**Background**

An integrator of palletising cells wants one heavy robot to serve a whole row of pallet lines. It needs a floor track for the robot: a straight bed with one driven carriage that carries the robot along the row. The maker is a steel fabricator with its own machine shop.

**Goals**

- Carry 1,600 kg of robot, gripper and part at 1 m/s, with 1 m/s² of acceleration.
- Give at least 11.5 m of travel on a 14.5 m bed.
- Return to a taught position within ±0.5 mm.
- Take 45 kN m of overturning moment, in any direction, when the robot makes an emergency stop.
- Hold position without power, and stop a fully loaded runaway before it leaves the bed.
- Run in cardboard dust, with no daily greasing by hand.

**Constraints**

- Volume: 40 a year.
- Robot foot: eight M20 on a 730 mm circle, at 42° and 52° from the travel direction in each quadrant. Four 20 mm dowels sit 316 mm along and 210 mm across from the robot's axis.
- Robot's mounting face: at most 330 mm above the floor.
- Everything else on the track: at most 670 mm high, so that the arm can sweep over it.
- Width: at most 1,350 mm. Length with every overhang: at most 16.5 m.
- Floor: concrete, up to 15 mm out of level along the track.
- Supply: 400 V three-phase, 4 kW for this axis, from the robot's cabinet beside the middle of the track.
- The robot's power lead (25 mm), feedback lead (15 mm) and air hose (12 mm) travel with it. The track's own cables must be replaceable with the robot in place.
- The maker can mill at most 2.7 m in one clamping.
- No single lift of the track's own parts may exceed 500 kg.

## Design

### What the robot does to the track

The carriage will weigh about 440 kg, so some 2,040 kg moves. The motor's rotor acts as roughly 560 kg more. With drag, 1 m/s² needs about 3.1 kN, an estimate still to be tested.

The emergency stop sizes the structure. Four guide blocks stand round the robot, 650 mm apart along the bed and 790 mm across. In the worst diagonal direction, one block sees 45/4 × √(1/0.325² + 1/0.395²) = 45 kN. With the weight, that is 50 kN pressed or 40 kN lifted.

### Choices that set the layout

| Question | Chosen | Alternative | Why it loses |
|---|---|---|---|
| Thrust over at least 11.5 m | Rack and pinion | Toothed belt | 50 mm² of steel cord stretches 3,100 × 11,500 / (50 × 200,000) = 3.6 mm |
| | | Ball screw | A 60 mm screw 11.5 m long whirls at about 55 rpm; with a 40 mm lead it must turn at 1,500 |
| Bed | Six 2.4 m sections | One piece | About 2 t, and too long for the mill |
| Beam under each rail | Two tubes, 100 x 120 x 6 | One tube 200 wide | The rail would stand on the middle of an unsupported 6 mm wall |
| Motor | Lying, on a right-angle reducer | Upright | On a reducer of the same height it reaches 290 + 142 + 250 = 682 mm, over the 670 limit |
| Rail alignment | One datum rail, one set by the carriage | Two shouldered rails | Any pitch error between them would load the blocks |

### From the rail to the concrete

The tubes' meeting walls stand directly under each rail. With 50 kN midway between feet 800 mm apart, the pair sees 10 kN m / 161 cm³ = 62 MPa. The bed's joints lie at just that place. If a block lifts with 40 kN there, each of the flange's two ears above that rail's beams sees about 29 kN × 20 mm / (32 × 23² / 6 mm³) = 206 MPa, so the joints are to be tested too.

Each foot is jacked by an M16 screw and shimmed over a gap of 0 to 18 mm, then clamped by two M16 studs. The shim reaches in under the rail, so pressing loads go straight down.

Lifting loads are less direct. The studs stand 136 mm outside the rail, and the cross member must take that moment. If one foot took a whole block's lift, the cross member would see 40 kN × 136 mm / 24.0 cm³ = 227 MPa, almost the yield of S235. The beams share the lift with neighbouring feet, but I count this as the weakest place in the bed. The outer floor anchor would see 35 kN, which bends the floor plate at the studs with 35 kN × 49 mm / 8.5 cm³ = 202 MPa.

In S235 that would be too near yield under a robot that could tip. Cross members, splice flanges and floor plates are therefore of S355, which leaves 355 / 227 = 1.56 in the cross member and costs a little more. The same moment passes through its welded ends into the foot plate and the tube's 6 mm wall, and that joint must still be worked out. The anchors' type and depth have to be worked out for 35 kN in the buyer's concrete.

### Rails that cross the joints

Rails and racks bridge the bed joints. Each splice has ten M16 screws and two 16 mm dowels. Both rail seats, the rack ledge and the joint faces of a section are milled in one clamping after stress relief, so their pitch carries across the joints.

The size 45 blocks are rated at 94.5 kN, against the 50 kN worst case. A third pair stands beside the drive, which would otherwise hang 553 mm behind the second pair. The far rail is clamped against a shoulder. The near blocks have 2 mm of side room under the deck.

The deck is 30 mm S355. A block's 50 kN acts about 129 mm outside the robot's bolts. Over a pad's 260 mm length that gives 165 MPa.

### Thrust, torque and mesh

The module 4 pinion has 20 teeth and moves 266.7 mm a turn. At 1 m/s it turns at 225 rpm, and the motor at 4,500 of its permitted 5,000 rpm through 20:1.

- **Power:** 3.1 kN × 1 m/s / 0.92 = 3.4 kW of 4 kW.
- **Peak thrust:** 39 N m × 20 × 0.92 / 0.0424 m = 16.9 kN.
- **Peak pinion torque:** about 720 N m. The reducer takes 810 N m and the shrink disc 1,160 N m.

The reducer sits on a slotted plate. Two push screws set the mesh, then four M12 screws clamp it. At 40 kN of preload each and 0.15 friction they grip with 24 kN, against 18 kN of tooth force in the plate's plane. The pinion's torque adds 1.3 kN at each screw, so the worst one sees about 5.6 of the 6 kN that it can hold. In one direction the helical teeth also lift the plate with 16.9 kN × tan 19.5° = 6 kN, which cuts that hold to 5.8 kN. At peak thrust there is almost no margin, and the screws must be tightened to torque. Since the friction is assumed, the amplifier's peak torque must also be capped, or the plate pinned once the mesh is set, before release.

The reducer's 6 arcmin is 0.07 mm at the rack. The mesh adds up to about 0.3 mm.

### Stopping at the ends

The motor's 22 N m brake holds 22 × 20 / 0.0424 = 10.4 kN. An overtravel switch acts 298 mm before the end of the stroke. Once closed, the brake alone stops 2,600 kg from 1 m/s in about 125 mm.

A driven runaway at the motor's top speed brings ½ × 2,600 × 1.11² + 16,900 × 0.05 = 2.45 kJ. Each hydraulic buffer takes 3 kJ over 50 mm, which is 60 kN. The buffer's arm levers on the stop block's screws, so the two inner M16 see about 69 kN each, below the 91 kN proof load of class 8.8.

### Cables, hoses and dirt

The energy chain is fixed near mid-stroke, so 87 links (7.1 m) serve 12.7 m of travel. It carries motor, encoder, signal and earth cables, with places kept for the robot's three lines. The track's cables pass through the deck and an open duct beneath it, wide enough for their plugs.

A 24 V pump greases six blocks and a felt pinion on the rack. Sheet covers shield the rails. The middle of the bed stays open for the carriage, so the rack and chain are exposed to falling dirt. The covers are not treads, yet whoever services the carriage will step on them. They must bear a standing person and give grip; the sheet and stays for that have to be worked out, and will add weight.

### Pieces and how they are made

At 40 tracks a year, cut plate, sawn bar and bent sheet need no dedicated tools. Guides, gears, drive, chain and pump are bought.

| Pieces | Material | Process and what it asks |
|---|---|---|
| Beams | S355 tube | Sawn; vented before the flanges close them |
| Cross members | S355 tube | Sawn, tapped |
| Splice and end flanges | S355 | Laser-cut at 25, faced to 23 after welding |
| Rail seats, rack ledges | S235 flat | Sawn with spare height, milled after welding |
| Foot plates, floor plates, shims | S235; floor plates S355 | Laser-cut |
| Rail clamps | S235 flat | Sawn, milled |
| Stop blocks | S355, 50 | Flame-cut, counterbored |
| Covers; chain troughs | DC01; galvanised DX51D, 2 mm | Laser-cut, bent |
| Deck; robot pads | S355; S235 | Cut, welded, relieved, milled |
| Drive plate | S235 | Laser-cut, faced to 22, bored |
| Push block | S235 flat | Sawn, drilled |
| Switch plates | S235, 6 mm | Laser-cut, tapped |
| Cable clamps | Aluminium 6061 | Milled |

### Building and servicing it

1. Weld, relieve and mill each section. Set the sections in line on site, then bolt, ream and dowel them.
2. Fit the levelling screws, floor plates and studs. Anchor and grout the floor plates while the troughs are still out, then level and shim.
3. Lay the rails with their blocks, then the racks, troughs, end stops and chain.
4. Lower the carriage and run it along to set the near rail. Then tighten and cap that rail.
5. Lower the drive clear of the rack, push it into mesh and clamp it.
6. Draw in the cables, clamp them, and fit covers and pump.
7. Mount the robot.

Switches, junction box and grease distributor are reached from above.

### Verdict on the brief

| Target | Verdict |
|---|---|
| 1,600 kg, 1 m/s, 1 m/s² | Met by calculation: 3.4 of 4 kW; drag to be tested |
| 14.5 m bed, 11.5 m travel | Met: 12.7 m travel, 12.1 m of it between the overtravel switches |
| ±0.5 mm | To be tested; about 0.4 mm total play expected |
| 45 kN m | Missed until the cross members' welded ends and the anchors are worked out; then to be tested under lift, together with bed joints, cross members and floor plates |
| Hold without power | Met: 10.4 kN |
| Runaway | To be tested; 2.45 of 3 kJ |
| Dust | To be tested; rack exposed, and if dust packs its teeth the carriage needs brushes ahead of the pinion |
| No daily greasing | Met by the pump; refill interval to be tested |
| Robot foot pattern | Met: eight M20 on 730 mm at 42° and 52°, four 20 mm dowels at 316 and 210 mm |
| Robot face at most 330 mm | Met: 298 mm at the highest shim, before grout, which may take up to 32 mm |
| Other parts at most 670 mm | Met: chain loop about 608 mm |
| Width | Met: 1,220 of 1,350 mm |
| Length with overhangs | Met: about 15 of 16.5 m with chain loop and motor |
| Floor 15 mm out of level | Met: 18 mm |
| Supply 400 V, 4 kW | 400 V met; 4 kW not shown: the 3.4 kW is at the motor's shaft, and the losses of motor and amplifier must be worked out on top |
| Robot's lines; cable change | Places provided; the buyer must confirm that the 25 mm lead may flex at the chain's 200 mm radius; change with robot in place to be tested |
| Milling length 2.7 m | Met: 2.4 m |
| Lifts of 500 kg | Met: section about 330 kg, bare carriage about 350 kg |

### Weak footing and weak covers

Three needs are still missed. The model below has cross members whose welded ends are not worked out, anchors without a proven hold, and the light covers. All three hold up its release: the first two keep the robot upright, and the covers will be stepped on at the first service. The drive plate's grip holds it up too, until the peak torque is capped or the plate pinned.

design.py (build123d, millimetres) builds the pieces and their assembly, and ends with product, the parts list, where each made piece names the folder of its shop programs. Its other words: bodies: what moves as one, the first standing still; joins: how the copies of a body hold; joints: a tree, each at 0 in the pose drawn; loops: pins that close a linkage; couples: gears, screws, belts and cables; cables: drawn only; order: each copy with the way it comes from, and how far; show: about six seconds of the product at work; stands: false if it is held, hung or bolted down; mounted: what a wall, door or bench holds; limp: a chain's hinge; carries: the load of its use; yearly: how many are made in a year; spec: the ratings, loads, sizes and flows of such a product; drives: what moves each axis; tools: tool points with their payload; unit: two parts of one bought reducer or screw; tolerances: datums, sizes and fits that matter, by piece. Part 1 of 4:

FILE: design.py
"""Floor track for a handling robot: a welded bed in six sections, two profile rails, a rack, and one carriage with its servo drive, grease pump and energy chain."""

import math
from itertools import accumulate

from build123d import *


LOW = (Align.CENTER, Align.CENTER, Align.MIN)
HIGH = (Align.CENTER, Align.CENTER, Align.MAX)
PITCH = {6: 1, 8: 1.25, 10: 1.5, 12: 1.75, 16: 2, 20: 2.5}  # ISO coarse threads
CLEAR = {4: 4.5, 6: 6.6, 8: 9, 10: 11, 12: 13.5, 16: 17.5}  # ISO 273 clearance holes
SINK = {6: (11, 7), 10: (18, 11), 12: (20, 13), 16: (26, 17)}  # counterbores for ISO 4762 heads
WASHER = {12: (13, 24, 2.5), 16: (17, 30, 3)}  # ISO 7089: bore, outside, thickness
LOCK_OD, LOCK_B, LOCK_T = 11.8, 2.5, 1.6  # DIN 127 B M6, pressed flat: outside, width of the ring, thickness

# Bed. It runs from x = 0 toward -x; the rack is on the +y side.
SECTIONS, SECTION_L = 6, 2400
END_T = 50  # end blocks and stop blocks
BED_L = SECTIONS * SECTION_L + 2 * END_T
SECTION_X = [-END_T - SECTION_L * (k + 0.5) for k in range(SECTIONS)]
FOOT_PITCH = 800
FOOT_X = [x + dx for x in SECTION_X for dx in (FOOT_PITCH, 0, -FOOT_PITCH)]
FOOT_W, FOOT_T, FOOT_OUT = 160, 20, 560
# The floor plates are anchored and grouted. The levelling screw then jacks each foot to a gap of 0 to 18, shims fill it, and the nuts clamp the foot on the shims.
FLOOR_OUT, LEVEL_GAP = 610, 10
STUD_L, STUD_Z = 75, 1  # locked in the floor plate, so that their grip is the same at every height
SHIM_W, SHIM_IN, SHIM_OUT, SHIM_SLOT = 150, 365, 555, 20  # reaches in under the rail
HEEL_W, HEEL_L, HEEL_Y = 230, 60, 222  # the floor plate's inner end, anchored beside the cross member before the trough goes in
ANCHOR_D, ANCHORS = 18, [(0, 580), (-85, HEEL_Y), (85, HEEL_Y)]  # for M16 anchors
BOLT_Y, HOLD_X, HOLD_D = 531, 42, 18  # a levelling screw between two hold-down studs
GUSSET_T, GUSSET_H, GUSSET_X, GUSSET_LAND = 10, 55, 72, 5
BEAM_W, BEAM_H, BEAM_WALL, BEAM_R, BEAM_Y, BEAM_VENT = 100, 120, 6, 12, 395, 6  # two tubes a side, whose meeting walls stand under the rail
BEAM_VENT_AT = (FOOT_PITCH / 2, 0, -BEAM_H / 2)  # drilled in every tube before the flanges close it
BEAM_Z = 2 * FOOT_T + LEVEL_GAP
BEAM_TOP, BEAM_IN, BEAM_OUT = BEAM_Z + BEAM_H, BEAM_Y - BEAM_W, BEAM_Y + BEAM_W
CROSS_W, CROSS_H, CROSS_WALL, CROSS_R = 100, 50, 6, 10  # between the foot plates and the beams
CROSS_Z = BEAM_Z - FOOT_T
CROSS_TOP = CROSS_Z + CROSS_H
FLANGE_STOCK, FLANGE_T, FLANGE_Z = 25, 23, 45  # faced after welding, to the section's length and square to its seats
FLANGE_HOLD_Y, FLANGE_TOE = 200, 15  # upright holes and the toes under them, by which the web is screwed to the mill's table
BEAM_L = SECTION_L - 2 * FLANGE_T
EAR_Y, EAR_Z, EAR_EDGE, EAR_LEAN = (332, 458), 190, 16, (470, 490, 183)  # an ear each side of the guide blocks' way, the outer one under the cover's shoulder
APRON_Y, APRON_Z = (350, 430), 30  # screws below the beams
SPLICE_Z, SPLICE_Y, SPLICE_DOWEL_Y, SPLICE_DOWEL, SPLICE_DOWEL_L = CROSS_Z + CROSS_H / 2, 160, 240, 16, 40
SPLICE_BOLTS = [(s * y, z) for s in (1, -1) for ys, z in ((EAR_Y, EAR_Z), (APRON_Y, APRON_Z), ([SPLICE_Y], SPLICE_Z)) for y in ys]
SPLICE_DOWELS = [(s * SPLICE_DOWEL_Y, SPLICE_Z) for s in (1, -1)]
END_STEP = (220, 100)  # the end flange rises beside the trough, round the tie screw
END_BOLT, END_TOP_BOLT, TIE_BOLT = (335, 80), (430, 272), (-250, 72)
STOP_BOLTS = [END_BOLT, (335, 140), (460, 110)]  # into the end of the far beam
END_TAPS = [(s * y, z) for y, z in STOP_BOLTS for s in (1, -1)]
SPACER_D, SPACER_WALL = 30, 6

# Guides: size 45 profile rail to ISO 12090-1, long flanged blocks
# The far rail and its blocks are drawn against shoulders and are the datum. The near ones have none: they are set by running the carriage along.
RAIL_W, RAIL_H, RAIL_WAIST, RAIL_PITCH, RAIL_END = 45, 38, 33, 105, 45
RAIL_HOLE, RAIL_HEAD, RAIL_SINK, RAIL_KG_M = 14, 20, 17, 10.4
RAIL_CAP_T, RAIL_CAP_GRIP = 4, 0.1  # caps come with the rails, and close each counterbore flush for the wipers
RAIL_JOINT = RAIL_PITCH / 2  # from the middle of a section, so that a rail bridges each splice
HEAD_RAIL_L, TAIL_RAIL_L = SECTION_L / 2 - RAIL_JOINT, SECTION_L / 2 + RAIL_JOINT
BLOCK_W, BLOCK_BODY, BLOCK_H, BLOCK_GAP, BLOCK_FLANGE, BLOCK_L, BLOCK_STEEL = 120, 86, 60, 9.5, 22, 171, 129
BLOCK_HOLES = [(x, y) for x in (-40, 40) for y in (-50, 50)]
BLOCK_X = (-230, -880, -1450)
SEAT_W, SEAT_STOCK, SEAT_T = 60, 20, 15
SEAT_Z = BEAM_TOP + SEAT_T
SEAT_HOLES = [RAIL_JOINT + s * (RAIL_END + RAIL_PITCH * k) for s, n in ((-1, 12), (1, 11)) for k in range(n)]
CLAMP_X, CLAMP_W, CLAMP_H, CLAMP_T, CLAMP_Z, CLAMP_THREAD = (-885, -255, 255, 885), 40, 20, 8, 9, 14
CLAMP_LIFT = 2  # over the beam's top, which stays as welded
CLAMP_MIDDLE = CLAMP_LIFT + CLAMP_H / 2 - CLAMP_Z
CLAMP_RELIEF, CLAMP_RELIEF_DEPTH, CLAMP_RELIEF_AT = 12, 1, 2

# Rack and pinion: module 4, helical
MODULE, PINION_TEETH, TOOTH_PITCH, PRESSURE = 4, 20, 40 / 3, 20  # the pitch along the rack
HELIX = math.acos(MODULE * math.pi / TOOTH_PITCH)
PINION_R = PINION_TEETH * TOOTH_PITCH / (2 * math.pi)
PINION_W, FELT_W, FELT_BORE, FELT_AHEAD, BACKLASH = 45, 30, 12, 12 * TOOTH_PITCH, 0.3
HUB_L, SHRINK_DISC, SHRINK_PCD, SHRINK_FIT = 30, (50, 90, 22), 70, 0.08  # the disc squeezes the pinion's hub on the plain shaft: 1160 N m, against 720 at the drive's peak
RACKS, RACK_L, RACK_SIZE, RACK_START, RACK_BACK, RACK_Z = 2 * SECTIONS - 1, 1200, 39, -1100, 282, 145
RACK_HOLE_PITCH, RACK_HOLE_IN, RACK_DOWEL_X, RACK_DOWEL, RACK_DOWEL_L = 150, 14, 300, 8, 50
RACK_X = [RACK_START - RACK_L * (k + 0.5) for k in range(RACKS)]
RACK_HOLES = [RACK_HOLE_PITCH * (k - 3.5) for k in range(8)]
MESH_Y, MESH_Z = RACK_BACK - RACK_SIZE + MODULE, RACK_Z + RACK_SIZE / 2
LEDGE_W, LEDGE_STOCK, LEDGE_T = 40, 25, 22
LEDGE_HOLES = [RACK_HOLE_PITCH * (k - 7.5) for k in range(16)]
LEDGE_DOWELS = sorted((x + s * RACK_DOWEL_X - SECTION_X[0] + SECTION_L / 2) % SECTION_L - SECTION_L / 2 for x in RACK_X[:2] for s in (1, -1))
LEDGE_HOLE_Y = RACK_BACK - RACK_HOLE_IN - BEAM_IN

# Covers, which keep dirt off the rails and are no treads, and ends
COVER_T, COVER_R, COVER_GAP = 2, 4, 1
COVER_TOP, COVER_IN, COVER_OUT, COVER_LIP = 300, 325, 475, 12
COVER_KNEE, COVER_HIP, COVER_HEM = 206, 183, 140  # the shoulder's upper and lower crease, and the lower edge
COVER_LINE = [(COVER_IN + COVER_T / 2, COVER_TOP - COVER_LIP), (COVER_IN + COVER_T / 2, COVER_TOP - COVER_T / 2), (COVER_OUT - COVER_T / 2, COVER_TOP - COVER_T / 2),
              (COVER_OUT - COVER_T / 2, COVER_KNEE), (BEAM_OUT + COVER_T / 2, COVER_HIP), (BEAM_OUT + COVER_T / 2, COVER_HEM)]
COVER_SCREW_Z, COVER_SCREW_X, COVER_HOLE = 154, (-1150, -750, -250, 250, 750, 1150), 7.5
STAY_X, STAY_W, STAY_T, STAY_R, STAY_FOOT, STAY_ARM = (-800, 0, 800), 80, 6, 8, 437, 358  # prop the cover on the beam
STAY_LINE = [(y, z) for z, ys in ((BEAM_TOP + STAY_T / 2, (STAY_FOOT, COVER_OUT - COVER_T - STAY_T / 2)), (COVER_TOP - COVER_T - STAY_T / 2, (COVER_OUT - COVER_T - STAY_T / 2, STAY_ARM))) for y in ys]
END_SCREW_IN, END_SCREW_Y, END_THREAD = 12, 400, 14
END_COVER_X = (*COVER_SCREW_X[:-1], SECTION_L / 2 + END_T - END_SCREW_IN)
END_PLATE_T, END_BRIM, END_NOTCH = 10, 190, (105, 135, 8)  # the notch takes a pry bar
STOP_IN, STOP_TOP, STOP_KNEE = 75, 200, (200, 110)
STOP_EYES = [(240, 130), (400, 220)]  # M10, for lifting eyes and the mill's table
BUFFER_Y, BUFFER_Z, BUFFER_D, BUFFER_BODY, BUFFER_L, BUFFER_STROKE, BUFFER_GAP = 120, 155, 64, 145, 215, 50, 8

# Carriage, as it stands at the near end
STROKE = BED_L - 1800
DECK_FRONT, DECK_REAR, DECK_W, DECK_T, DECK_REBATE = -62, -1615, 920, 30, 5
DECK_FLOAT = 2  # beside the near blocks
DECK_SHOULDERS = (BEAM_Y - BLOCK_W / 2, BLOCK_W / 2 + DECK_FLOAT - BEAM_Y)
DECK_CORNER = (65, 322)  # cut back under the covers, to clear the end blocks
DECK_Z = SEAT_Z + BLOCK_H - DECK_REBATE
DECK_TOP = DECK_Z + DECK_T
ROBOT_X, PAD_L, PAD_W, PAD_STOCK, PAD_T, PAD_AT = -555, 260, 220, 25, 20, (225, 210)  # milled to one plane after welding
ROBOT_PCD, ROBOT_ANGLES, ROBOT_DOWEL, ROBOT_DOWEL_AT = 730, (42, 52), 20, (316, 210)  # robot foot: 8 x M20 on PCD 730
ROBOT_BOLTS = [(ROBOT_PCD / 2 * math.cos(math.radians(a)), ROBOT_PCD / 2 * math.sin(math.radians(a))) for a in ROBOT_ANGLES]
STRIKER_T, STRIKER_L, STRIKER_TIP, STRIKER_H = 30, 150, 40, 115
STRIKER_X = (-END_T - BUFFER_L - BUFFER_GAP, -BED_L + END_T + BUFFER_L + BUFFER_GAP + STROKE)
DRIVE_X, DRIVE_Y = RACK_START - 25 * TOOTH_PITCH, MESH_Y - PINION_R  # a tooth of the pinion stands in a gap of the rack
PLATE_L, PLATE_W, PLATE_STOCK, PLATE_T = 300, 180, 25, 22  # faced on both sides, and so no wider than the vise opens
DRIVE_SEAT_L, DRIVE_SEAT_W, DRIVE_SEAT_R, DRIVE_SEAT_DEPTH = PLATE_L + 10, PLATE_W + 20, 10, 2  # milled with the pads
PLATE_SLOTS, PLATE_SLOT_W, PLATE_PLAY = [(x, y) for x in (-120, 120) for y in (-65, 65)], 14, 4
DRIVE_Z = DECK_TOP - DRIVE_SEAT_DEPTH + PLATE_T
DECK_BORE, DECK_BORE_RUN = 138, 12  # the pinion goes in clear of the rack
PUSH_L, PUSH_W, PUSH_H, PUSH_GAP, PUSH_X, PUSH_FIX_X, PUSH_Z = 180, 25, 25, 10, 70, 35, 12
PUSH_SCREW_L = 50
PUSH_Y = DRIVE_Y - PLATE_W / 2 - PUSH_GAP - PUSH_W / 2
CAP_D, CAP_T, CAP_PILOT = 48, 6, 2  # holds the pinion on its shoulder

# Right-angle reducer of size 142: a bevel stage over a planetary stage
SPIGOT, NOSE_L, REDUCER_SQUARE, REDUCER_FLANGE, REDUCER_PCD = 130, 100, 142, 22, 165
PLATE_BORE = SPIGOT  # H7 on the reducer's g6 spigot, which carries the tooth force
REDUCER_SEAT, REDUCER_HEAD, REDUCER_HEAD_Z, REDUCER_TOP, REDUCER_PILOT = 122, 180, 100, 142, 4
BEVEL_CAP_D, BEVEL_CAP_H, OIL_PLUG_D, OIL_PLUG_Z = 115, 3, 20, 72
SHAFT_D, JOURNAL_D = 40, 50
SUN_TEETH, PLANET_TEETH, GEAR_MODULE, GEAR_Z, GEAR_W = 12, 36, 1.25, -18, 28
NEEDLES, CARRIER_R, CHEEK_T, POST_D, POST_R = (16, 22, 24), 50, 6, 14, 42  # each planet runs on needles, on a pin that is held at both ends
RING_TEETH = SUN_TEETH + 2 * PLANET_TEETH
PLANET_R, GEAR_ROOM = GEAR_MODULE * (SUN_TEETH + PLANET_TEETH) / 2, GEAR_MODULE * (RING_TEETH / 2 + 2)
BEVEL_TEETH, CROWN_TEETH, BEVEL_MODULE, BEVEL_W, INPUT_Z = 16, 40, 2.5, 18, 77
PLANET_RATIO, BEVEL_RATIO = 1 + RING_TEETH / SUN_TEETH, CROWN_TEETH / BEVEL_TEETH
RATIO = PLANET_RATIO * BEVEL_RATIO
TAPER, TAPER_Z, OUTPUT_NUT = (JOURNAL_D, 80, 20), (-58, -52), (JOURNAL_D, 70, 11)  # ISO 355 bearings 32010, back to back, preloaded by a lock nut KM10
SEAL = (45, 80, 10)
SUN_BEARING, SUN_BEARING_Z = (30, 62, 16), (26, 118)  # 6206
# Along the input axis, from the output axis:
INPUT_BEARING, INPUT_BEARING_AT, INPUT_NUT = (40, 68, 15), (58, 99), (40, 58, 9)  # 6008, KM8
INPUT_SEAL, INPUT_SEAL_AT, CLAMP_RING, CLAMP_RING_AT, CLAMP_SCREW_R, CLAMP_SCREW_SEAT = (30, 68, 10), 125, (30, 62, 18), 140, 22.5, 6
ADAPTER_PILOT, ADAPTER_SQUARE, ADAPTER_NECK, ADAPTER_FLANGE, MOTOR_AT = 80, 104, 84, 14, 170
ADAPTER_BOLTS = [(x, y) for x in (-41, 41) for y in (-41, 41)]
CASE_BOLTS = [(x, y) for x in (-37, 37) for y in (-62, 62)]

# Servo motor of frame 130: pilot 110, four M8 on PCD 145, plain shaft 24 x 65. It lies behind the pump
MOTOR_SQUARE, MOTOR_L, MOTOR_FLANGE, MOTOR_PCD, MOTOR_PILOT, MOTOR_PILOT_H, MOTOR_CORNER = 130, 250, 12, 145, 110, 6, 38
MOTOR_SHAFT, MOTOR_SHAFT_L = 24, 65
FRONT_SHIELD_L, REAR_SHIELD_Z, REAR_WALL, ENCODER_Z, ENCODER_CAP_D, SHIELD_PILOT = 24, 176, 216, 226, 100, 3
MOTOR_TIES, MOTOR_TIE_L = [(x, y) for x in (-60, 60) for y in (-25, 25)], 212  # M4, through the frame from shield to shield
STATOR_D, STATOR_BORE, STATOR_Z, STATOR_L, END_TURN = 120, 70, 40, 120, 10
FRONT_BEARING, FRONT_BEARING_Z, REAR_BEARING, REAR_BEARING_Z = (30, 62, 16), 4, (20, 47, 14), 208  # 6206, 6204
BRAKE_D, BRAKE_BORE, BRAKE_Z, BRAKE_LEAF, BRAKE_AIR = 110, 56, 179, 5, 0.1  # plate, disc and armature are each one leaf thick
BRAKE_COIL, BRAKE_SPRING, BRAKE_SPRINGS, BRAKE_RIM_R = (68, 90, 15), (4, 6, 14), 12, 50
ARMATURE_Z = BRAKE_Z + 2 * (BRAKE_LEAF + BRAKE_AIR)
MAGNET_Z = ARMATURE_Z + BRAKE_LEAF
SOCKET_X, SOCKET_Y, SOCKET_Z, SOCKET_L, PLUG_L, PLUG_THREAD = 17, -95, 210, 25, 50, 10
REDUCER_BOLTS = [(sx * REDUCER_PCD / math.sqrt(8), sy * REDUCER_PCD / math.sqrt(8)) for sx in (1, -1) for sy in (1, -1)]
MOTOR_BOLTS = [(sx * MOTOR_PCD / math.sqrt(8), sy * MOTOR_PCD / math.sqrt(8)) for sx in (1, -1) for sy in (1, -1)]

# Energy chain, its trough and its stand
CHAIN_Y, LINK_PITCH, LINK_H, LINK_W, LINK_WALL, LINK_PIN, LINK_PLAY = -100, 82, 68, 180, 14, 24, 0.2
BAR_W, BAR_T, BAR_Z = 30, 7, 26
SEPARATOR_Y, SEPARATOR_T = (-15, 47), 2.5  # between power, signals and air
LINK_BEND = 22  # a pivot of the loop, with the carriage at the near end
CHAIN_R = 200  # bend radius on the links' stops: the loop tightens toward it while the carriage runs on through the near buffer's stroke
LINK_SWING = 32
LINK_BACK = 3.5  # a gliding chain bends back this far, so that its upper run comes down into the trough
PEG_D, PEG_R, LINK_RELIEF = 7, 23, 28
CLIP_D, CLIP_SPAN, CLIP_WAIST, CLIP_T, CLIP_STEM = 27, 42, 21, 2, (7, 14)
TROUGH_T, TROUGH_R, TROUGH_W, TROUGH_H, TROUGH_SCREW_Y = 2, 4, 194, 153, 40  # deeper than two links
FLARE_W, FLARE_H = 45, 31  # the mouth that leads the upper run in
TROUGH_LINE = [(s * ((TROUGH_W - TROUGH_T) / 2 + y), z) for s in (-1, 1) for y, z in [(0, TROUGH_T / 2), (0, TROUGH_H - FLARE_H), (FLARE_W, TROUGH_H)][::s]]
TROUGH_HOLES = [(x, s * TROUGH_SCREW_Y) for x in (FOOT_PITCH, 0, -FOOT_PITCH) for s in (1, -1)]
TROUGH_FLOOR = CROSS_TOP + TROUGH_T
GLIDE_X, GLIDE_SIZE, GLIDE_T, GLIDE_HOLES, GLIDE_DROP = [x - LINK_PITCH for x in FOOT_X[8:15]], 30, 3, (-300, 300), 18  # carry the chain's upper run beyond the fixed end
GLIDE_L, GLIDE_TOP = FOOT_PITCH - COVER_GAP, TROUGH_FLOOR + LINK_H
GLIDE_SCREW_Z = GLIDE_TOP - GLIDE_DROP - CROSS_TOP
WALL_HOLES = [x - LINK_PITCH + dx for x in (FOOT_PITCH, 0, -FOOT_PITCH) for dx in GLIDE_HOLES]
LOOP_X, LOOP_LEAD = -336, [3, 0, 0, 0, 0]  # where the chain lifts off the trough's floor, and the pivots that lead up to the loop
LOOP = [*LOOP_LEAD, 7, *[LINK_BEND] * 7, 16]
CHAIN_SAG = 180  # length that the upper run takes up in sagging to the glide rails
LYING = math.ceil((STROKE + BUFFER_GAP + BUFFER_STROKE + CHAIN_SAG) / (2 * LINK_PITCH)) - len(LOOP_LEAD)  # links in the trough
LINKS = LYING + len(LOOP) - 1
BENDS = [0] * LYING + LOOP
HEADINGS = list(accumulate(BENDS))
PIVOTS = list(accumulate(HEADINGS[:-1], lambda p, a: (p[0] + LINK_PITCH * math.cos(math.radians(a)), p[1] + LINK_PITCH * math.sin(math.radians(a))),
                         initial=(LOOP_X - LYING * LINK_PITCH, TROUGH_FLOOR + LINK_H / 2)))
MOVING_END_L, MOVING_END_BOLTS = 102, [(90, 2), (90, 24)]
FIXED_END_L, FIXED_END_FOOT, FIXED_END_BOLTS = 100, 8, [(x, y) for x in (-85, -55) for y in (-62, 62)]
STAND_X, STAND_REACH, STAND_TOP, STAND_W, STAND_T, STAND_R = -78, 76, 485, 190, 6, 8
STAND_BASE_L, STAND_BASE_W, STAND_BASE_T, STAND_BASE_X = 120, 280, 10, -122
STAND_BOLTS = [(x, y) for x in (-28, 2) for y in (-122, 122)]
STAND_Z = DECK_TOP + STAND_BASE_T
STAND_LINE = [(0, 0), (0, STAND_TOP - STAND_Z - STAND_T / 2), (STAND_REACH, STAND_TOP - STAND_Z - STAND_T / 2)]
RIB_L, RIB_H, RIB_LAND, KNEE_L, RIB_Y = 58, 190, 5, 48, 87
BRACKET_T, BRACKET_R, BRACKET_X, BRACKET_BOLTS = 3, 3, -34, [(x, y) for x in (-13, 13) for y in (-68, 68)]
BRACKET_H = 96
BRACKET_CHEEK = [(-30, 0), (30, 0), (30, 27), (51, 37), (51, BRACKET_H), (-30, 62)]
BRACKET_HOLES = [(PIVOTS[-1][0] - x - BRACKET_X, PIVOTS[-1][1] - z - STAND_TOP) for x, z in MOVING_END_BOLTS]
BRACKET_LINE = [(s * (LINK_W + BRACKET_T) / 2, z) for s, z in ((-1, BRACKET_H), (-1, BRACKET_T / 2), (1, BRACKET_T / 2), (1, BRACKET_H))]

# Cables and their fittings
CABLES = {"motor": (-26, 14), "signal": (-6, 9), "encoder": (7, 9), "earth": (19, 6)}  # place across the chain, diameter
ROBOT_LINES = {"robot power": (-50, 25), "robot feedback": (35, 15), "air": (57, 12)}  # come with the robot; the chain and its clamps have their places
GRIP_L, GRIP_W, GRIP_H, GRIP_SQUEEZE, GRIP_BOLT_Y = 160, 20, 35, 0.4, 72
BRIDGE_X, BRIDGE_W, BRIDGE_T, BRIDGE_R, BRIDGE_H = (-600, -1120, -1440), 20, 1.5, 1.5, 12  # hold leads and grease lines on the deck, under the covers
BRIDGE_SPAN, BRIDGE_SCREW_Y, BRIDGE_END = 25, 40, 50
BRIDGE_LINE = [(s * y, z) for s in (-1, 1) for y, z in [(BRIDGE_SPAN, BRIDGE_H - BRIDGE_T / 2), (BRIDGE_SPAN, BRIDGE_T / 2), (BRIDGE_END, BRIDGE_T / 2)][::s]]
DUCT_X, DUCT_L, DUCT_SPAN, DUCT_H, DUCT_END, DUCT_T, DUCT_R = -865, 1400, 51, 55, 76, 2, 2  # under the deck and open at both ends: cables are drawn through with their plugs on
DUCT_LINE = [(s * y, z) for s in (-1, 1) for y, z in [(DUCT_SPAN, DUCT_H - DUCT_T / 2), (DUCT_SPAN, DUCT_T / 2), (DUCT_END, DUCT_T / 2)][::s]]
DUCT_BOLTS = [(x, y) for x in (-660, 0, 660) for y in (-66, 66)]
BED_EARTH_X, DECK_EARTH_AT, EARTH_LUG_T, EARTH_LUG_L, EARTH_LUG_D = FOOT_X[8], (-1565, 0), 1.2, 22, 6
STAND_GRIP_Z, TROUGH_GRIP_X = 420, round(PIVOTS[0][0]) - 160
WAY_X, WAY_L, WAY_W = -115, 44, 84  # opening through the stand's base and the deck
# All lines come from the cabinet under the beams and rise through the trough's floor: the robot's at the first opening, the track's at the second.
FEED_SECTION = int((-PIVOTS[0][0] - END_T) // SECTION_L)
ENTRY_X, ENTRY_L, ENTRY_W, ENTRY_R, TRIM_T = (TROUGH_GRIP_X - 100, TROUGH_GRIP_X - 580), 130, 146, 15, 2
INLET_X, INLET_L, INLET_W, INLET_H, GLAND_Z, GLAND_L, INLET_BOLTS = TROUGH_GRIP_X - 400, 120, 120, 50, 24, 14, [(0, -72), (0, 72)]
GLAND_Y = dict(zip(CABLES, (-40, -10, 16, 40)))
JUNCTION_X, JUNCTION_Y, JUNCTION_L, JUNCTION_W, JUNCTION_H, JUNCTION_BOLTS = -1495, -122, 64, 80, 40, [(-43, -20), (43, -20)]
JUNCTION_PORTS, JUNCTION_PORT_Z, JUNCTION_IN_Z = (-15, 0, 15), 10, 29
LUG_T, LUG_W = 5, 22
# Three switches in line pass over a cam at each end. The leading overtravel switch meets it 298 before the end of the stroke, and the amplifier brakes
# to 0.15 m/s, which takes 200 at most; when the trailing one meets it too, the axis stops, 6 before the buffer. The middle switch gives the home position.
SWITCH_X, SWITCH_Y, SWITCH_GAP, SWITCH_TRIP = (-1000, -1150, -1300), -312, 4, 2
SWITCH_D, SWITCH_PITCH, SWITCH_L, SWITCH_HEAD, SWITCH_NUT = 12, 1, 55, 8, (18, 6)
SLIDE_L, SLIDE_W, SLIDE_T, SLIDE_TAIL, SLIDE_SLOT_X, SLIDE_PLAY = 90, 22, 6, 14, (30, 58), 6  # the slotted plate that sets a switch from above
CAM_L, CAM_T, CAM_H = 400, 20, 55
CAM_X = (SWITCH_X[-1] + SWITCH_TRIP + CAM_L / 2, SWITCH_X[0] - STROKE - SWITCH_TRIP - CAM_L / 2)
SWITCH_Z = BEAM_TOP + CAM_H + SWITCH_GAP
DIVIDER_X, DIVIDER_Y, DIVIDER_L, DIVIDER_W, DIVIDER_H, DIVIDER_BOLTS = -1545, -240, 140, 30, 24, [(0, -62), (0, 62)]
DIVIDER_PORTS, DIVIDER_PORT_Z, FITTING_L = [15 * (k - 3) for k in range(7)], 10, 10
LEAD_HOLE, LEAD_CHAMFER, LEAD_HOLE_Y, NIPPLE_SIDE = 25, 2, 405, (-1, -1, 1)  # grease lines drop through the deck to this end of each block
LEAD_HOLE_X = [x + side * (BLOCK_L / 2 + 30) for x, side in zip(BLOCK_X, NIPPLE_SIDE)]

# Grease pump, on the back of an upright bracket
PUMP_X, PUMP_Y, PUMP_W, PUMP_DEPTH = -1380, -265, 100, 104  # x: the bracket's back
PUMP_Z, PUMP_BODY_H, TANK_D, TANK_H, PUMP_HEAD_H = 360, 40, 96, 128, 55
PUMP_TOP = PUMP_Z + PUMP_BODY_H + TANK_H + PUMP_HEAD_H
GAUGE_D, GAUGE_X, GAUGE_Z, FILLER_Y = 52, -62, 106, -35
PUMP_BRACKET_T, PUMP_BRACKET_R, PUMP_FOOT = 10, 12, 75
PUMP_LINE = [(PUMP_BRACKET_T / 2, PUMP_TOP - DECK_TOP), (PUMP_BRACKET_T / 2, PUMP_BRACKET_T / 2), (-PUMP_FOOT, PUMP_BRACKET_T / 2)]
PUMP_BOLTS = [(y, z) for y in (-32, 32) for z in (PUMP_BODY_H / 2, PUMP_TOP - PUMP_Z - 20)]
PUMP_FOOT_BOLTS = [(x, y) for x in (-35, -60) for y in (-32, 32)]
PUMP_OUTLET, PUMP_LID = (PUMP_X - 95, DIVIDER_Y), 8  # the lid overhangs the body

# Holes in the deck, in the frame of the bed
DECK_BLOCK_HOLES = [(bx + x, s * BEAM_Y + y) for bx in BLOCK_X for s in (1, -1) for x, y in BLOCK_HOLES]
DECK_TAPS = {
    20: [(ROBOT_X + sx * x, sy * y) for x, y in ROBOT_BOLTS for sx in (1, -1) for sy in (1, -1)],
    12: [(DRIVE_X + x, DRIVE_Y + y) for x, y in PLATE_SLOTS],
    10: [(STAND_BASE_X + x, CHAIN_Y + y) for x, y in STAND_BOLTS] + [(DRIVE_X + s * PUSH_FIX_X, PUSH_Y) for s in (1, -1)],
    8: [(PUMP_X + x, PUMP_Y + y) for x, y in PUMP_FOOT_BOLTS],
}
JUNCTION_SCREWS = [(JUNCTION_X + x, JUNCTION_Y + y) for x, y in JUNCTION_BOLTS]
DIVIDER_SCREWS = [(DIVIDER_X + x, DIVIDER_Y + y) for x, y in DIVIDER_BOLTS]
SLIDE_SCREWS = [(x + dx, SWITCH_Y) for x in SWITCH_X for dx in SLIDE_SLOT_X]
BRIDGE_SCREWS = [(x, side * BEAM_Y + s * BRIDGE_SCREW_Y) for x in BRIDGE_X for side in (1, -1) for s in (1, -1)]
DUCT_SCREWS = [(DUCT_X + x, CHAIN_Y + y) for x, y in DUCT_BOLTS]
DECK_THREAD = 14
DECK_BLIND_TAPS = [*[((x, y, DECK_T), (0, 0, 1)) for x, y in (*JUNCTION_SCREWS, *DIVIDER_SCREWS, *SLIDE_SCREWS, *BRIDGE_SCREWS, DECK_EARTH_AT)],
                   *[((x, y, 0), (0, 0, -1)) for x, y in DUCT_SCREWS], *[((DECK_REAR, CHAIN_Y + s * GRIP_BOLT_Y, DECK_T / 2), (-1, 0, 0)) for s in (1, -1)]]  # M6: mouth, and the way out
FELT_AT = (DRIVE_X + FELT_AHEAD, DRIVE_Y)
DECK_LEAD_HOLES = [(x, s * LEAD_HOLE_Y) for x in LEAD_HOLE_X for s in (1, -1)]
DECK_SWITCH_HOLES = [(x, SWITCH_Y) for x in SWITCH_X]


def at(x, y, z, up=(0, 0, 1)):
    return Plane((x, y, z), z_dir=up).location


def tap_drill(d):
    return round(d - PITCH[d] - 0.01 * (d == 12), 1)


def blind_thread(d, depth):
    """What drill and tap take out below z = 0."""
    r, floor = tap_drill(d) / 2, depth + 3 * PITCH[d]
    return turned([(0, 0), (d / 2, 0), (d / 2, -depth), (r, -depth), (r, -floor), (0, -floor - 0.6 * r)])


def turned(profile):
    with BuildPart(mode=Mode.PRIVATE) as body:
        with BuildSketch(Plane.XZ):
            Polygon(*profile, align=None)
        revolve(axis=Axis.Z)
    return body.part


def ring(size, z=0):
    bore, outside, wide = size
    return turned([(bore / 2, z), (outside / 2, z), (outside / 2, z + wide), (bore / 2, z + wide)])


def folded(line, thickness, radius):
    """The section of a sheet bent along this middle line."""
    with BuildSketch(mode=Mode.PRIVATE) as section:
        with BuildLine():
            FilletPolyline(*line, radius=radius + thickness / 2)
        trace(line_width=thickness)
    return section.sketch


def toothed(teeth, module, pressure, addendum, dedendum, thinner):
    """An involute wheel with a tooth on +x."""
    r = teeth * module / 2
    base, root, tip = r * math.cos(pressure), r - dedendum, r + addendum
    roll = lambda radius: math.tan(a := math.acos(min(base / radius, 1))) - a
    half = lambda radius: (math.pi * module / 2 - thinner) / (2 * r) + roll(r) - roll(radius)
    start = max(base, root)
    radii = [start + (tip - start) * f for f in (0, 0.15, 0.4, 0.7, 1)]
    polar = lambda radius, a: (radius * math.cos(a), radius * math.sin(a))
    edges, step = [], 2 * math.pi / teeth
    for k in range(teeth):
        rise, fall = ([polar(q, k * step + s * half(q)) for q in radii] for s in (-1, 1))
        foot, heel, onward = polar(root, k * step - half(start)), polar(root, k * step + half(start)), polar(root, (k + 1) * step - half(start))
        edges += [Edge.make_spline([Vector(p) for p in flank]) for flank in (rise, fall)] + [Edge.make_line(rise[-1], fall[-1]), Edge.make_line(heel, onward)]
        if root < base:
            edges += [Edge.make_line(foot, rise[0]), Edge.make_line(fall[0], heel)]
    return Face(Wire(edges))


# ---- Bed


def beam_tube():
    with BuildPart(mode=Mode.PRIVATE) as tube:
        with BuildSketch(Plane.YZ):
            RectangleRounded(BEAM_W, BEAM_H, BEAM_R)
            RectangleRounded(BEAM_W - 2 * BEAM_WALL, BEAM_H - 2 * BEAM_WALL, BEAM_R - BEAM_WALL, mode=Mode.SUBTRACT)
        extrude(amount=BEAM_L / 2, both=True)
        with Locations(at(*BEAM_VENT_AT, (0, 0, -1))):
            Hole(BEAM_VENT / 2, BEAM_WALL + 2)
    return tube.part


def make_beam():
    with BuildPart() as beam:
        add(beam_tube())
        with Locations(*[at(x, BEAM_W / 2, COVER_SCREW_Z - BEAM_Z - BEAM_H / 2, (0, 1, 0)) for x in COVER_SCREW_X]):
            Hole(6 / 2, BEAM_WALL + 2)
    return beam.part


def make_inner_beam():
    return beam_tube()


def make_cross_member():
    with BuildPart() as member:
        with BuildSketch(Plane.XZ):
            RectangleRounded(CROSS_W, CROSS_H, CROSS_R)
            RectangleRounded(CROSS_W - 2 * CROSS_WALL, CROSS_H - 2 * CROSS_WALL, CROSS_R - CROSS_WALL, mode=Mode.SUBTRACT)
        extrude(amount=BEAM_IN, both=True)
        with Locations(*[(0, CHAIN_Y + s * TROUGH_SCREW_Y, CROSS_H / 2) for s in (1, 0, -1)]):  # the middle one takes an earth screw
            Hole(6 / 2, CROSS_WALL + 2)
    return member.part


def flange_plate(below, above):
    """Closes the beams of both sides; its outline runs out along `below` and back along `above`."""
    with BuildPart(mode=Mode.PRIVATE) as plate:
        with BuildSketch() as outline:
            Polygon(*below, (BEAM_OUT, FLANGE_Z), (BEAM_OUT, BEAM_TOP), *above, (0, CROSS_TOP), align=None)
            mirror(about=Plane.YZ)
            fillet([v for v in outline.vertices() if 0 < abs(v.X) < BEAM_OUT], 6)
        extrude(amount=FLANGE_T)
        with Locations(*[at(s * FLANGE_HOLD_Y, CROSS_TOP, FLANGE_T / 2, (0, 1, 0)) for s in (1, -1)]):
            Hole(CLEAR[8] / 2)
    return plate.part


def make_splice_flange():
    (inner, outer), (crest, foot, hip), top, bottom = EAR_Y, EAR_LEAN, EAR_Z + EAR_EDGE, APRON_Z - EAR_EDGE
    toe = [(FLANGE_HOLD_Y + s * FLANGE_TOE, z) for s, z in ((-1, CROSS_Z), (-1, bottom), (1, bottom), (1, CROSS_Z))]
    apron = [(0, CROSS_Z), *toe, (BEAM_IN, CROSS_Z), (APRON_Y[0] - EAR_EDGE, bottom), (APRON_Y[1] + EAR_EDGE, bottom)]
    ears = [(foot, hip), (crest, top), (outer - EAR_EDGE, top), (outer - EAR_EDGE, BEAM_TOP), (inner + EAR_EDGE, BEAM_TOP), (inner + EAR_EDGE, top), (inner - EAR_EDGE, top)]
    with BuildPart() as flange:
        add(flange_plate(apron, [*ears, (BEAM_IN, BEAM_TOP), (BEAM_IN, CROSS_TOP)]))
        with Locations(*SPLICE_BOLTS):
            Hole(CLEAR[16] / 2)
        with Locations(*SPLICE_DOWELS):
            Hole(SPLICE_DOWEL / 2)
    return flange.part


def make_end_flange():
    """Drilled on both sides, so that it serves at either end."""
    with BuildPart() as flange:
        add(flange_plate([(0, FLANGE_Z)], [(BEAM_IN, BEAM_TOP), (BEAM_IN, END_STEP[1]), END_STEP, (END_STEP[0], CROSS_TOP)]))
        with Locations(*END_TAPS):
            Hole(16 / 2)
        with Locations(*[(s * TIE_BOLT[0], TIE_BOLT[1]) for s in (1, -1)]):
            Hole(CLEAR[16] / 2)
    return flange.part


def make_rail_seat():
    """The datum rail lies on y = 0, against the shoulder on the inner side."""
    edge = RAIL_W / 2
    with BuildPart() as seat:
        with BuildSketch(Plane.YZ):
            Polygon((edge - SEAT_W, 0), (edge, 0), (edge, SEAT_T), (-edge, SEAT_T), (-edge, SEAT_STOCK), (edge - SEAT_W, SEAT_STOCK), align=None)
        extrude(amount=SECTION_L / 2 - 1, both=True)
        with Locations(*[(x, 0) for x in SEAT_HOLES]):
            Hole(12 / 2)
        with Locations(*[at(x, edge, CLAMP_Z, (0, 1, 0)) for x in CLAMP_X]):
            add(blind_thread(6, CLAMP_THREAD), mode=Mode.SUBTRACT)
    return seat.part


def make_plain_rail_seat():
    with BuildPart() as seat:
        Box(SECTION_L - 2, SEAT_W, SEAT_T, align=LOW)
        with Locations(*[(x, 0) for x in SEAT_HOLES]):
            Hole(12 / 2)
    return seat.part


def make_rail_clamp():
    """Relieved under the screw, so that its heel stands on the seat and its nose always presses the rail."""
    with BuildPart() as clamp:
        with Locations((0, CLAMP_MIDDLE)):
            Box(CLAMP_W, CLAMP_H, CLAMP_T, align=LOW)
        with Locations((0, CLAMP_RELIEF_AT, CLAMP_T)):
            Box(CLAMP_W, CLAMP_RELIEF, CLAMP_RELIEF_DEPTH, align=HIGH, mode=Mode.SUBTRACT)
        Hole(CLEAR[6] / 2)
    return clamp.part


def make_rack_ledge():
    """Its back, y = 0, is welded to the beam."""
    shoulder = RACK_BACK - BEAM_IN
    with BuildPart() as ledge:
        with BuildSketch(Plane.YZ):
            Polygon((-LEDGE_W, 0), (0, 0), (0, LEDGE_STOCK), (shoulder, LEDGE_STOCK), (shoulder, LEDGE_T), (-LEDGE_W, LEDGE_T), align=None)
        extrude(amount=BEAM_L / 2, both=True)
        with Locations(*[(x, LEDGE_HOLE_Y) for x in LEDGE_HOLES]):
            Hole(10 / 2)
        with Locations(*[(x, LEDGE_HOLE_Y) for x in LEDGE_DOWELS]):
            Hole(RACK_DOWEL / 2)
    return ledge.part


def make_foot_plate():
    """The levelling screw stands on the origin."""
    with BuildPart() as foot:
        with BuildSketch():
            with Locations((0, (BEAM_IN + FOOT_OUT) / 2 - BOLT_Y)):
                RectangleRounded(FOOT_W, FOOT_OUT - BEAM_IN, 2)
        extrude(amount=FOOT_T)
        Hole(16 / 2)
        with GridLocations(2 * HOLD_X, 0, 2, 1):
            Hole(HOLD_D / 2)
    return foot.part


def make_foot_shim():
    """Slides in along -x, round both studs and the levelling screw. It is cut in stock thicknesses from 0.3 up, which are stacked to suit the gap."""
    with BuildPart() as shim:
        with BuildSketch():
            with Locations((0, (SHIM_IN + SHIM_OUT) / 2 - BOLT_Y)):
                RectangleRounded(SHIM_W, SHIM_OUT - SHIM_IN, 2)
            with Locations((HOLD_X - SHIM_W / 2, 0)):
                SlotCenterToCenter(SHIM_W, SHIM_SLOT, mode=Mode.SUBTRACT)
        extrude(amount=LEVEL_GAP)
    return shim.part


def make_floor_plate():
    with BuildPart() as plate:
        with BuildSketch():
            with Locations((0, (HEEL_Y + FLOOR_OUT) / 2 - BOLT_Y)):
                RectangleRounded(FOOT_W, FLOOR_OUT - HEEL_Y, 2)
            with Locations((0, HEEL_Y - BOLT_Y)):
                RectangleRounded(HEEL_W, HEEL_L, 10)
        extrude(amount=FOOT_T)
        with GridLocations(2 * HOLD_X, 0, 2, 1):
            Hole(16 / 2)
        with Locations(*[(x, y - BOLT_Y) for x, y in ANCHORS]):
            Hole(ANCHOR_D / 2)
    return plate.part


def gusset(long, high, land, thickness, relief=0):
    corner = [(0, relief), (relief, 0)] if relief else [(0, 0)]
    with BuildPart() as plate:
        with BuildSketch():
            Polygon(*corner, (long, 0), (long, land), (land, high), (0, high), align=None)
        extrude(amount=thickness / 2, both=True)
    return plate.part


def make_foot_gusset():
    return gusset(FOOT_OUT - BEAM_OUT - 3, GUSSET_H, GUSSET_LAND, GUSSET_T)


def make_switch_cam():
    with BuildPart() as cam:
        Box(CAM_L, CAM_T, CAM_H, align=LOW)
    return cam.part


def end_piece(inner_side):
    """Closes a beam and carries the end of its cover; its outline runs down along inner_side."""
    wall, roof, inner = COVER_OUT - COVER_T - 0.5, COVER_TOP - COVER_T, COVER_IN + 6
    with BuildPart(mode=Mode.PRIVATE) as block:
        with BuildSketch() as outline:
            Polygon((BEAM_OUT, FLANGE_Z), (BEAM_OUT, COVER_HIP - 2), (wall, COVER_KNEE - 2), (wall, roof), (inner, roof), (inner, COVER_KNEE), *inner_side, align=None)
            fillet(outline.vertices().group_by(Axis.Y)[-1], 4)
        extrude(amount=END_T / 2, both=True)
        with Locations(END_TOP_BOLT):
            Hole(12 / 2)
        for z in (END_T / 2 - END_SCREW_IN, END_SCREW_IN - END_T / 2):
            with Locations(at(BEAM_OUT, COVER_SCREW_Z, z, (1, 0, 0)), at(END_SCREW_Y, roof, z, (0, 1, 0))):
                add(blind_thread(6, END_THREAD), mode=Mode.SUBTRACT)
    return block.part


def make_end_block():
    with BuildPart() as block:
        add(end_piece([(BEAM_IN, BEAM_TOP), (BEAM_IN, FLANGE_Z)]))
        with Locations(END_BOLT):
            Hole(CLEAR[16] / 2)
    return block.part


def stop_block(out):
    """An end block with an arm for the buffer, whose 60 kN go straight into the end of the beam; out is the side of the screws' heads."""
    with BuildPart() as block:
        add(end_piece([(COVER_IN, STOP_TOP), (STOP_IN, STOP_TOP), (STOP_IN, STOP_KNEE[1]), (STOP_KNEE[0], FLANGE_Z)]))
        with Locations(*[at(y, z, out * END_T / 2, (0, 0, out)) for y, z in STOP_BOLTS]):
            CounterBoreHole(CLEAR[16] / 2, SINK[16][0] / 2, SINK[16][1])
        with Locations((BUFFER_Y, BUFFER_Z)):
            Hole(CLEAR[16] / 2)
        with Locations(*STOP_EYES):
            Hole(10 / 2)
    return block.part


def make_head_stop_block():
    return stop_block(1)


def make_tail_stop_block():
    return stop_block(-1)


def make_end_spacer():
    with BuildPart() as spacer:
        Cylinder(SPACER_D / 2, END_T)
        Hole(SPACER_D / 2 - SPACER_WALL)
    return spacer.part


def make_end_plate():
    side, (low, high, deep) = BEAM_OUT + COVER_T, END_NOTCH
    left, right, sill, brim = CHAIN_Y - TROUGH_W / 2 - 5, CHAIN_Y + TROUGH_W / 2 + 5, CROSS_TOP - 5, END_BRIM
    with BuildPart() as plate:
        with BuildSketch() as outline:
            Polygon((0, FLANGE_Z), (side, FLANGE_Z), (side, COVER_HIP), (COVER_OUT, COVER_KNEE), (COVER_OUT, COVER_TOP), (0, COVER_TOP), align=None)
            with Locations((side, (low + high) / 2)):
                Rectangle(2 * deep, high - low, mode=Mode.SUBTRACT)
            mirror(about=Plane.YZ)
            Polygon((-COVER_IN, COVER_TOP), (-COVER_IN, brim), (left, brim), (left, sill), (right, sill), (right, brim), (COVER_IN, COVER_TOP), align=None, mode=Mode.SUBTRACT)
            fillet([v for v in outline.vertices() if abs(v.X) <= COVER_OUT and v.Y in (sill, brim, COVER_TOP)], 5)
        extrude(amount=END_PLATE_T)
        with Locations(*[(s * END_TOP_BOLT[0], END_TOP_BOLT[1]) for s in (1, -1)]):
            Hole(CLEAR[12] / 2)
        with Locations((-END_BOLT[0], END_BOLT[1]), TIE_BOLT, (BUFFER_Y, BUFFER_Z)):
            Hole(CLEAR[16] / 2)
    return plate.part


def cover_span(end):
    """From and to along x; end is 1 or -1 where the cover runs on over an end block."""
    half = (SECTION_L - COVER_GAP) / 2
    return -half - (END_T + COVER_GAP / 2) * (end < 0), half + (END_T + COVER_GAP / 2) * (end > 0)


def cover_holes(end):
    """Places along x of the holes in the side and in the top."""
    return ([end * x for x in END_COVER_X], [end * END_COVER_X[-1]]) if end else (COVER_SCREW_X, [])


def cover(end):
    (start, stop), (side, top) = cover_span(end), cover_holes(end)
    with BuildPart() as sheet:
        with BuildSketch(Plane.YZ.offset(start)):
            add(folded(COVER_LINE, COVER_T, COVER_R))
        extrude(amount=stop - start, dir=(1, 0, 0))
        with Locations(*[at(x, BEAM_OUT, COVER_SCREW_Z, (0, 1, 0)) for x in side], *[at(x, END_SCREW_Y, COVER_TOP) for x in top]):
            Cylinder(COVER_HOLE / 2, 4 * COVER_T, mode=Mode.SUBTRACT)
    return sheet.part


def make_side_cover():
    return cover(0)


def make_left_end_cover():
    return cover(1)


def make_right_end_cover():
    return cover(-1)


def make_cover_stay():
    """Welded inside the cover; its foot stands on the beam."""
    with BuildPart() as stay:
        with BuildSketch(Plane.YZ):
            add(folded(STAY_LINE, STAY_T, STAY_R))
        extrude(amount=STAY_W / 2, both=True)
    return stay.part


def feed_holes():
    """For the chain's fixed end, the cable clamp and the connector box: x in the frame of the bed, y from the chain's middle."""
    return [(PIVOTS[0][0] + x, y) for x, y in FIXED_END_BOLTS] + [(TROUGH_GRIP_X, s * GRIP_BOLT_Y) for s in (1, -1)] + [(INLET_X + x, y) for x, y in INLET_BOLTS]


def trough_holes(feed):
    return TROUGH_HOLES + [(x - SECTION_X[FEED_SECTION], y) for x, y in (*feed_holes(), (BED_EARTH_X, 0)) if feed]


def trough(feed):
    with BuildPart() as sheet:
        with BuildSketch(Plane.YZ):
            add(folded(TROUGH_LINE, TROUGH_T, TROUGH_R))
        extrude(amount=(SECTION_L - COVER_GAP) / 2, both=True)
        with Locations(*trough_holes(feed), *[at(x, 0, GLIDE_SCREW_Z, (0, 1, 0)) for x in WALL_HOLES]):
            Hole(CLEAR[6] / 2)
        if feed:
            with BuildSketch():
                with Locations(*[(x - SECTION_X[FEED_SECTION], 0) for x in ENTRY_X]):
                    RectangleRounded(ENTRY_L, ENTRY_W, ENTRY_R)
            extrude(amount=TROUGH_T, mode=Mode.SUBTRACT)
    return sheet.part


def make_chain_trough():
    return trough(False)


def make_feed_trough():
    return trough(True)


def make_glide_rail():
    """The leg along +y is screwed to the trough's wall; the chain slides on the outside of the other."""
    with BuildPart() as rail:
        with BuildSketch(Plane.YZ):
            Polygon((0, 0), (GLIDE_SIZE, 0), (GLIDE_SIZE, GLIDE_T), (GLIDE_T, GLIDE_T), (GLIDE_T, GLIDE_SIZE), (0, GLIDE_SIZE), align=None)
        extrude(amount=GLIDE_L / 2, both=True)
        with Locations(*[(x, GLIDE_DROP) for x in GLIDE_HOLES]):
            Hole(CLEAR[6] / 2)
    return rail.part


# ---- Carriage


def deck_outline():
    cut, y = DECK_CORNER
    with BuildSketch(mode=Mode.PRIVATE) as outline:
        Polygon((DECK_REAR, 0), (DECK_FRONT, 0), (DECK_FRONT, y), (DECK_FRONT - cut, y), (DECK_FRONT - cut, DECK_W / 2), (DECK_REAR, DECK_W / 2), align=None)
        mirror(about=Plane.XZ)
        fillet([v for v in outline.vertices() if v.Y], 10)
        with Locations((DRIVE_X, DRIVE_Y - DECK_BORE_RUN / 2)):
            SlotCenterToCenter(DECK_BORE_RUN, DECK_BORE, rotation=90, mode=Mode.SUBTRACT)
        with Locations((WAY_X, CHAIN_Y)):
            RectangleRounded(WAY_L, WAY_W, 12, mode=Mode.SUBTRACT)
    return outline.sketch

def make_deck():
    with BuildPart() as deck:
        with BuildSketch():
            add(deck_outline())
        extrude(amount=DECK_T)
        with BuildSketch():  # seats for the guide blocks
            with Locations(*[((DECK_FRONT + DECK_REAR) / 2, y + math.copysign(BLOCK_W, y)) for y in DECK_SHOULDERS]):
                Rectangle(DECK_FRONT - DECK_REAR, 2 * BLOCK_W)
        extrude(amount=DECK_REBATE, mode=Mode.SUBTRACT)
        with BuildSketch(Plane.XY.offset(DECK_T)):  # seat for the drive plate
            with Locations((DRIVE_X, DRIVE_Y)):
                RectangleRounded(DRIVE_SEAT_L, DRIVE_SEAT_W, DRIVE_SEAT_R)
        extrude(amount=-DRIVE_SEAT_DEPTH, mode=Mode.SUBTRACT)
        with Locations(*[(x, y, DECK_T) for x, y in DECK_BLOCK_HOLES]):
            CounterBoreHole(CLEAR[12] / 2, SINK[12][0] / 2, SINK[12][1])
        with Locations((*FELT_AT, DECK_T)):
            CounterBoreHole(CLEAR[10] / 2, SINK[10][0] / 2, SINK[10][1])
        for d, places in DECK_TAPS.items():
            with Locations(*places):
                Hole(d / 2)
        with Locations(*[(x, y, DECK_T) for x, y in DECK_LEAD_HOLES]):
            CounterSinkHole(LEAD_HOLE / 2, LEAD_HOLE / 2 + LEAD_CHAMFER, counter_sink_angle=90)
        with Locations(*DECK_SWITCH_HOLES):
            Hole(LEAD_HOLE / 2)
        with Locations(*[at(*mouth, out) for mouth, out in DECK_BLIND_TAPS]):
            add(blind_thread(6, DECK_THREAD), mode=Mode.SUBTRACT)
    return deck.part


def pad_holes(hand):
    """The robot's two bolts and its dowel, from the middle of the pad."""
    return [(x - PAD_AT[0], hand * (y - PAD_AT[1])) for x, y in (*ROBOT_BOLTS, ROBOT_DOWEL_AT)]


def pad(hand):
    *bolts, dowel = pad_holes(hand)
    with BuildPart() as plate:
        with BuildSketch():
            RectangleRounded(PAD_L, PAD_W, 2)
        extrude(amount=PAD_T)
        with Locations(*bolts):
            Hole(20 / 2)
        with Locations(dowel):
            Hole(ROBOT_DOWEL / 2)
    return plate.part


def make_left_robot_pad():
    return pad(1)


def make_right_robot_pad():
    return pad(-1)


def make_striker():
    return gusset(STRIKER_L, STRIKER_H, STRIKER_TIP, STRIKER_T)


def make_drive_plate():
    with BuildPart() as plate:
        with BuildSketch():
            RectangleRounded(PLATE_L, PLATE_W, 6)
            with Locations(*PLATE_SLOTS):
                SlotCenterToCenter(2 * PLATE_PLAY, PLATE_SLOT_W, rotation=90, mode=Mode.SUBTRACT)
        extrude(amount=PLATE_T)
        Hole(PLATE_BORE / 2)
        chamfer(plate.edges().filter_by(GeomType.CIRCLE).filter_by(lambda e: e.radius == PLATE_BORE / 2).sort_by(Axis.Z)[-1], 1)
        with Locations(*REDUCER_BOLTS):
            Hole(10 / 2)
    return plate.part


def make_push_block():
    with BuildPart() as block:
        Box(PUSH_L, PUSH_W, PUSH_H, align=LOW)
        with GridLocations(2 * PUSH_FIX_X, 0, 2, 1):
            Hole(CLEAR[10] / 2)
        with Locations(*[at(s * PUSH_X, 0, PUSH_Z, (0, 1, 0)) for s in (1, -1)]):
            Hole(10 / 2)
    return block.part


def make_pinion_cap():
    """Its pilot enters the pinion's bore."""
    with BuildPart() as cap:
        Cylinder(CAP_D / 2, CAP_T, align=HIGH)
        Cylinder((SHAFT_D - 0.2) / 2, CAP_PILOT, align=LOW)
        chamfer(cap.edges().sort_by(Axis.Z)[0], 1)
        chamfer(cap.edges().sort_by(Axis.Z)[-1], 0.5)
        Hole(CLEAR[12] / 2)
    return cap.part


def make_stand_base():
    with BuildPart() as base:
        with BuildSketch():
            RectangleRounded(STAND_BASE_L, STAND_BASE_W, 4)
            with Locations((WAY_X - STAND_BASE_X, 0)):
                RectangleRounded(WAY_L, WAY_W, 12, mode=Mode.SUBTRACT)
        extrude(amount=STAND_BASE_T)
        with Locations(*STAND_BOLTS):
            Hole(CLEAR[10] / 2)
    return base.part


def make_stand_upright():
    with BuildPart() as upright:
        with BuildSketch(Plane.XZ):
            add(folded(STAND_LINE, STAND_T, STAND_R))
        extrude(amount=STAND_W / 2, both=True)
        with Locations(*[(BRACKET_X + x - STAND_X, y, STAND_TOP - STAND_Z) for x, y in BRACKET_BOLTS],
                       *[at(0, s * GRIP_BOLT_Y, STAND_GRIP_Z - STAND_Z, (1, 0, 0)) for s in (1, -1)]):
            Cylinder(6 / 2, 3 * STAND_T, mode=Mode.SUBTRACT)
    return upright.part


def make_stand_rib():
    return gusset(RIB_L, RIB_H, RIB_LAND, STAND_T)


def make_stand_knee():
    return gusset(KNEE_L, KNEE_L, RIB_LAND, STAND_T, relief=STAND_R + 2)


def make_chain_bracket():
    with BuildPart() as bracket:
        with BuildSketch(Plane.YZ):
            add(folded(BRACKET_LINE, BRACKET_T, BRACKET_R))
        extrude(amount=LINK_H, both=True)
        with BuildSketch(Plane.XZ):
            Polygon(*BRACKET_CHEEK, align=None)
            with Locations(*BRACKET_HOLES):
                Circle(CLEAR[6] / 2, mode=Mode.SUBTRACT)
        extrude(amount=LINK_W, both=True, mode=Mode.INTERSECT)
        with Locations(*BRACKET_BOLTS):
            Hole(CLEAR[6] / 2)
    return bracket.part


def make_cable_clamp():
    """Open grooves, a little shallower than their cables, which they press on the face at z = 0."""
    with BuildPart() as clamp:
        Box(GRIP_W, GRIP_L, GRIP_H, align=LOW)
        with BuildSketch(Plane.YZ):
            for y, d in (CABLES | ROBOT_LINES).values():
                with Locations((y, 0)):
                    SlotOverall(2 * (d - GRIP_SQUEEZE), d, rotation=90)
        extrude(amount=GRIP_W, both=True, mode=Mode.SUBTRACT)
        with GridLocations(0, 2 * GRIP_BOLT_Y, 1, 2):
            Hole(CLEAR[6] / 2)
    return clamp.part


def make_cable_bridge():
    """Its tabs lie on z = 0."""
    with BuildPart() as bridge:
        with BuildSketch(Plane.YZ):
            add(folded(BRIDGE_LINE, BRIDGE_T, BRIDGE_R))
        extrude(amount=BRIDGE_W / 2, both=True)
        with GridLocations(0, 2 * BRIDGE_SCREW_Y, 1, 2):
            Hole(CLEAR[6] / 2)
    return bridge.part


def make_cable_duct():
    """Its flanges lie on z = 0."""
    with BuildPart() as duct:
        with BuildSketch(Plane.YZ):
            add(folded(DUCT_LINE, DUCT_T, DUCT_R))
        extrude(amount=DUCT_L / 2, both=True)
        with Locations(*DUCT_BOLTS):
            Hole(CLEAR[6] / 2)
    return duct.part


def make_switch_plate():
    with BuildPart() as plate:
        with BuildSketch():
            with Locations((SLIDE_L / 2 - SLIDE_TAIL, 0)):
                RectangleRounded(SLIDE_L, SLIDE_W, 3)
            with Locations(*[(x, 0) for x in SLIDE_SLOT_X]):
                SlotCenterToCenter(2 * SLIDE_PLAY, CLEAR[6], mode=Mode.SUBTRACT)
        extrude(amount=SLIDE_T)
        Hole(SWITCH_D / 2)
    return plate.part


def make_pump_bracket():
    with BuildPart() as bracket:
        with BuildSketch(Plane.XZ):
            add(folded(PUMP_LINE, PUMP_BRACKET_T, PUMP_BRACKET_R))
        extrude(amount=PUMP_W / 2, both=True)
        with Locations(*PUMP_FOOT_BOLTS, *[at(0, y, PUMP_Z - DECK_TOP + z, (1, 0, 0)) for y, z in PUMP_BOLTS]):
            Cylinder(CLEAR[8] / 2, 3 * PUMP_BRACKET_T, mode=Mode.SUBTRACT)
    return bracket.part


# ---- Bought: guides, rack and pinion


def rail_section(play):
    w, n, h = RAIL_W / 2 + play, RAIL_WAIST / 2 + play, RAIL_H
    with BuildSketch(mode=Mode.PRIVATE) as section:
        Polygon((0, 0), (w - 0.5, 0), (w, 0.5), (w, 0.4 * h + play), (n, 0.55 * h + play), (n, 0.65 * h - play), (w, 0.8 * h - play), (w, h - 2 + play), (w - 2, h + play), (0, h + play), align=None)
        mirror(about=Plane.YZ)
    return section.sketch


def rail_holes(length):
    return [RAIL_END + RAIL_PITCH * k for k in range(int((length - RAIL_END) // RAIL_PITCH) + 1)]


def make_rail(length):
    """From its joint at x = 0 toward +x."""
    with BuildPart() as rail:
        with BuildSketch(Plane.YZ):
            add(rail_section(0))
        extrude(amount=length, dir=(1, 0, 0))
        with Locations(*[(x, 0, RAIL_H) for x in rail_holes(length)]):
            CounterBoreHole(RAIL_HOLE / 2, RAIL_HEAD / 2, RAIL_SINK)
    return rail.part
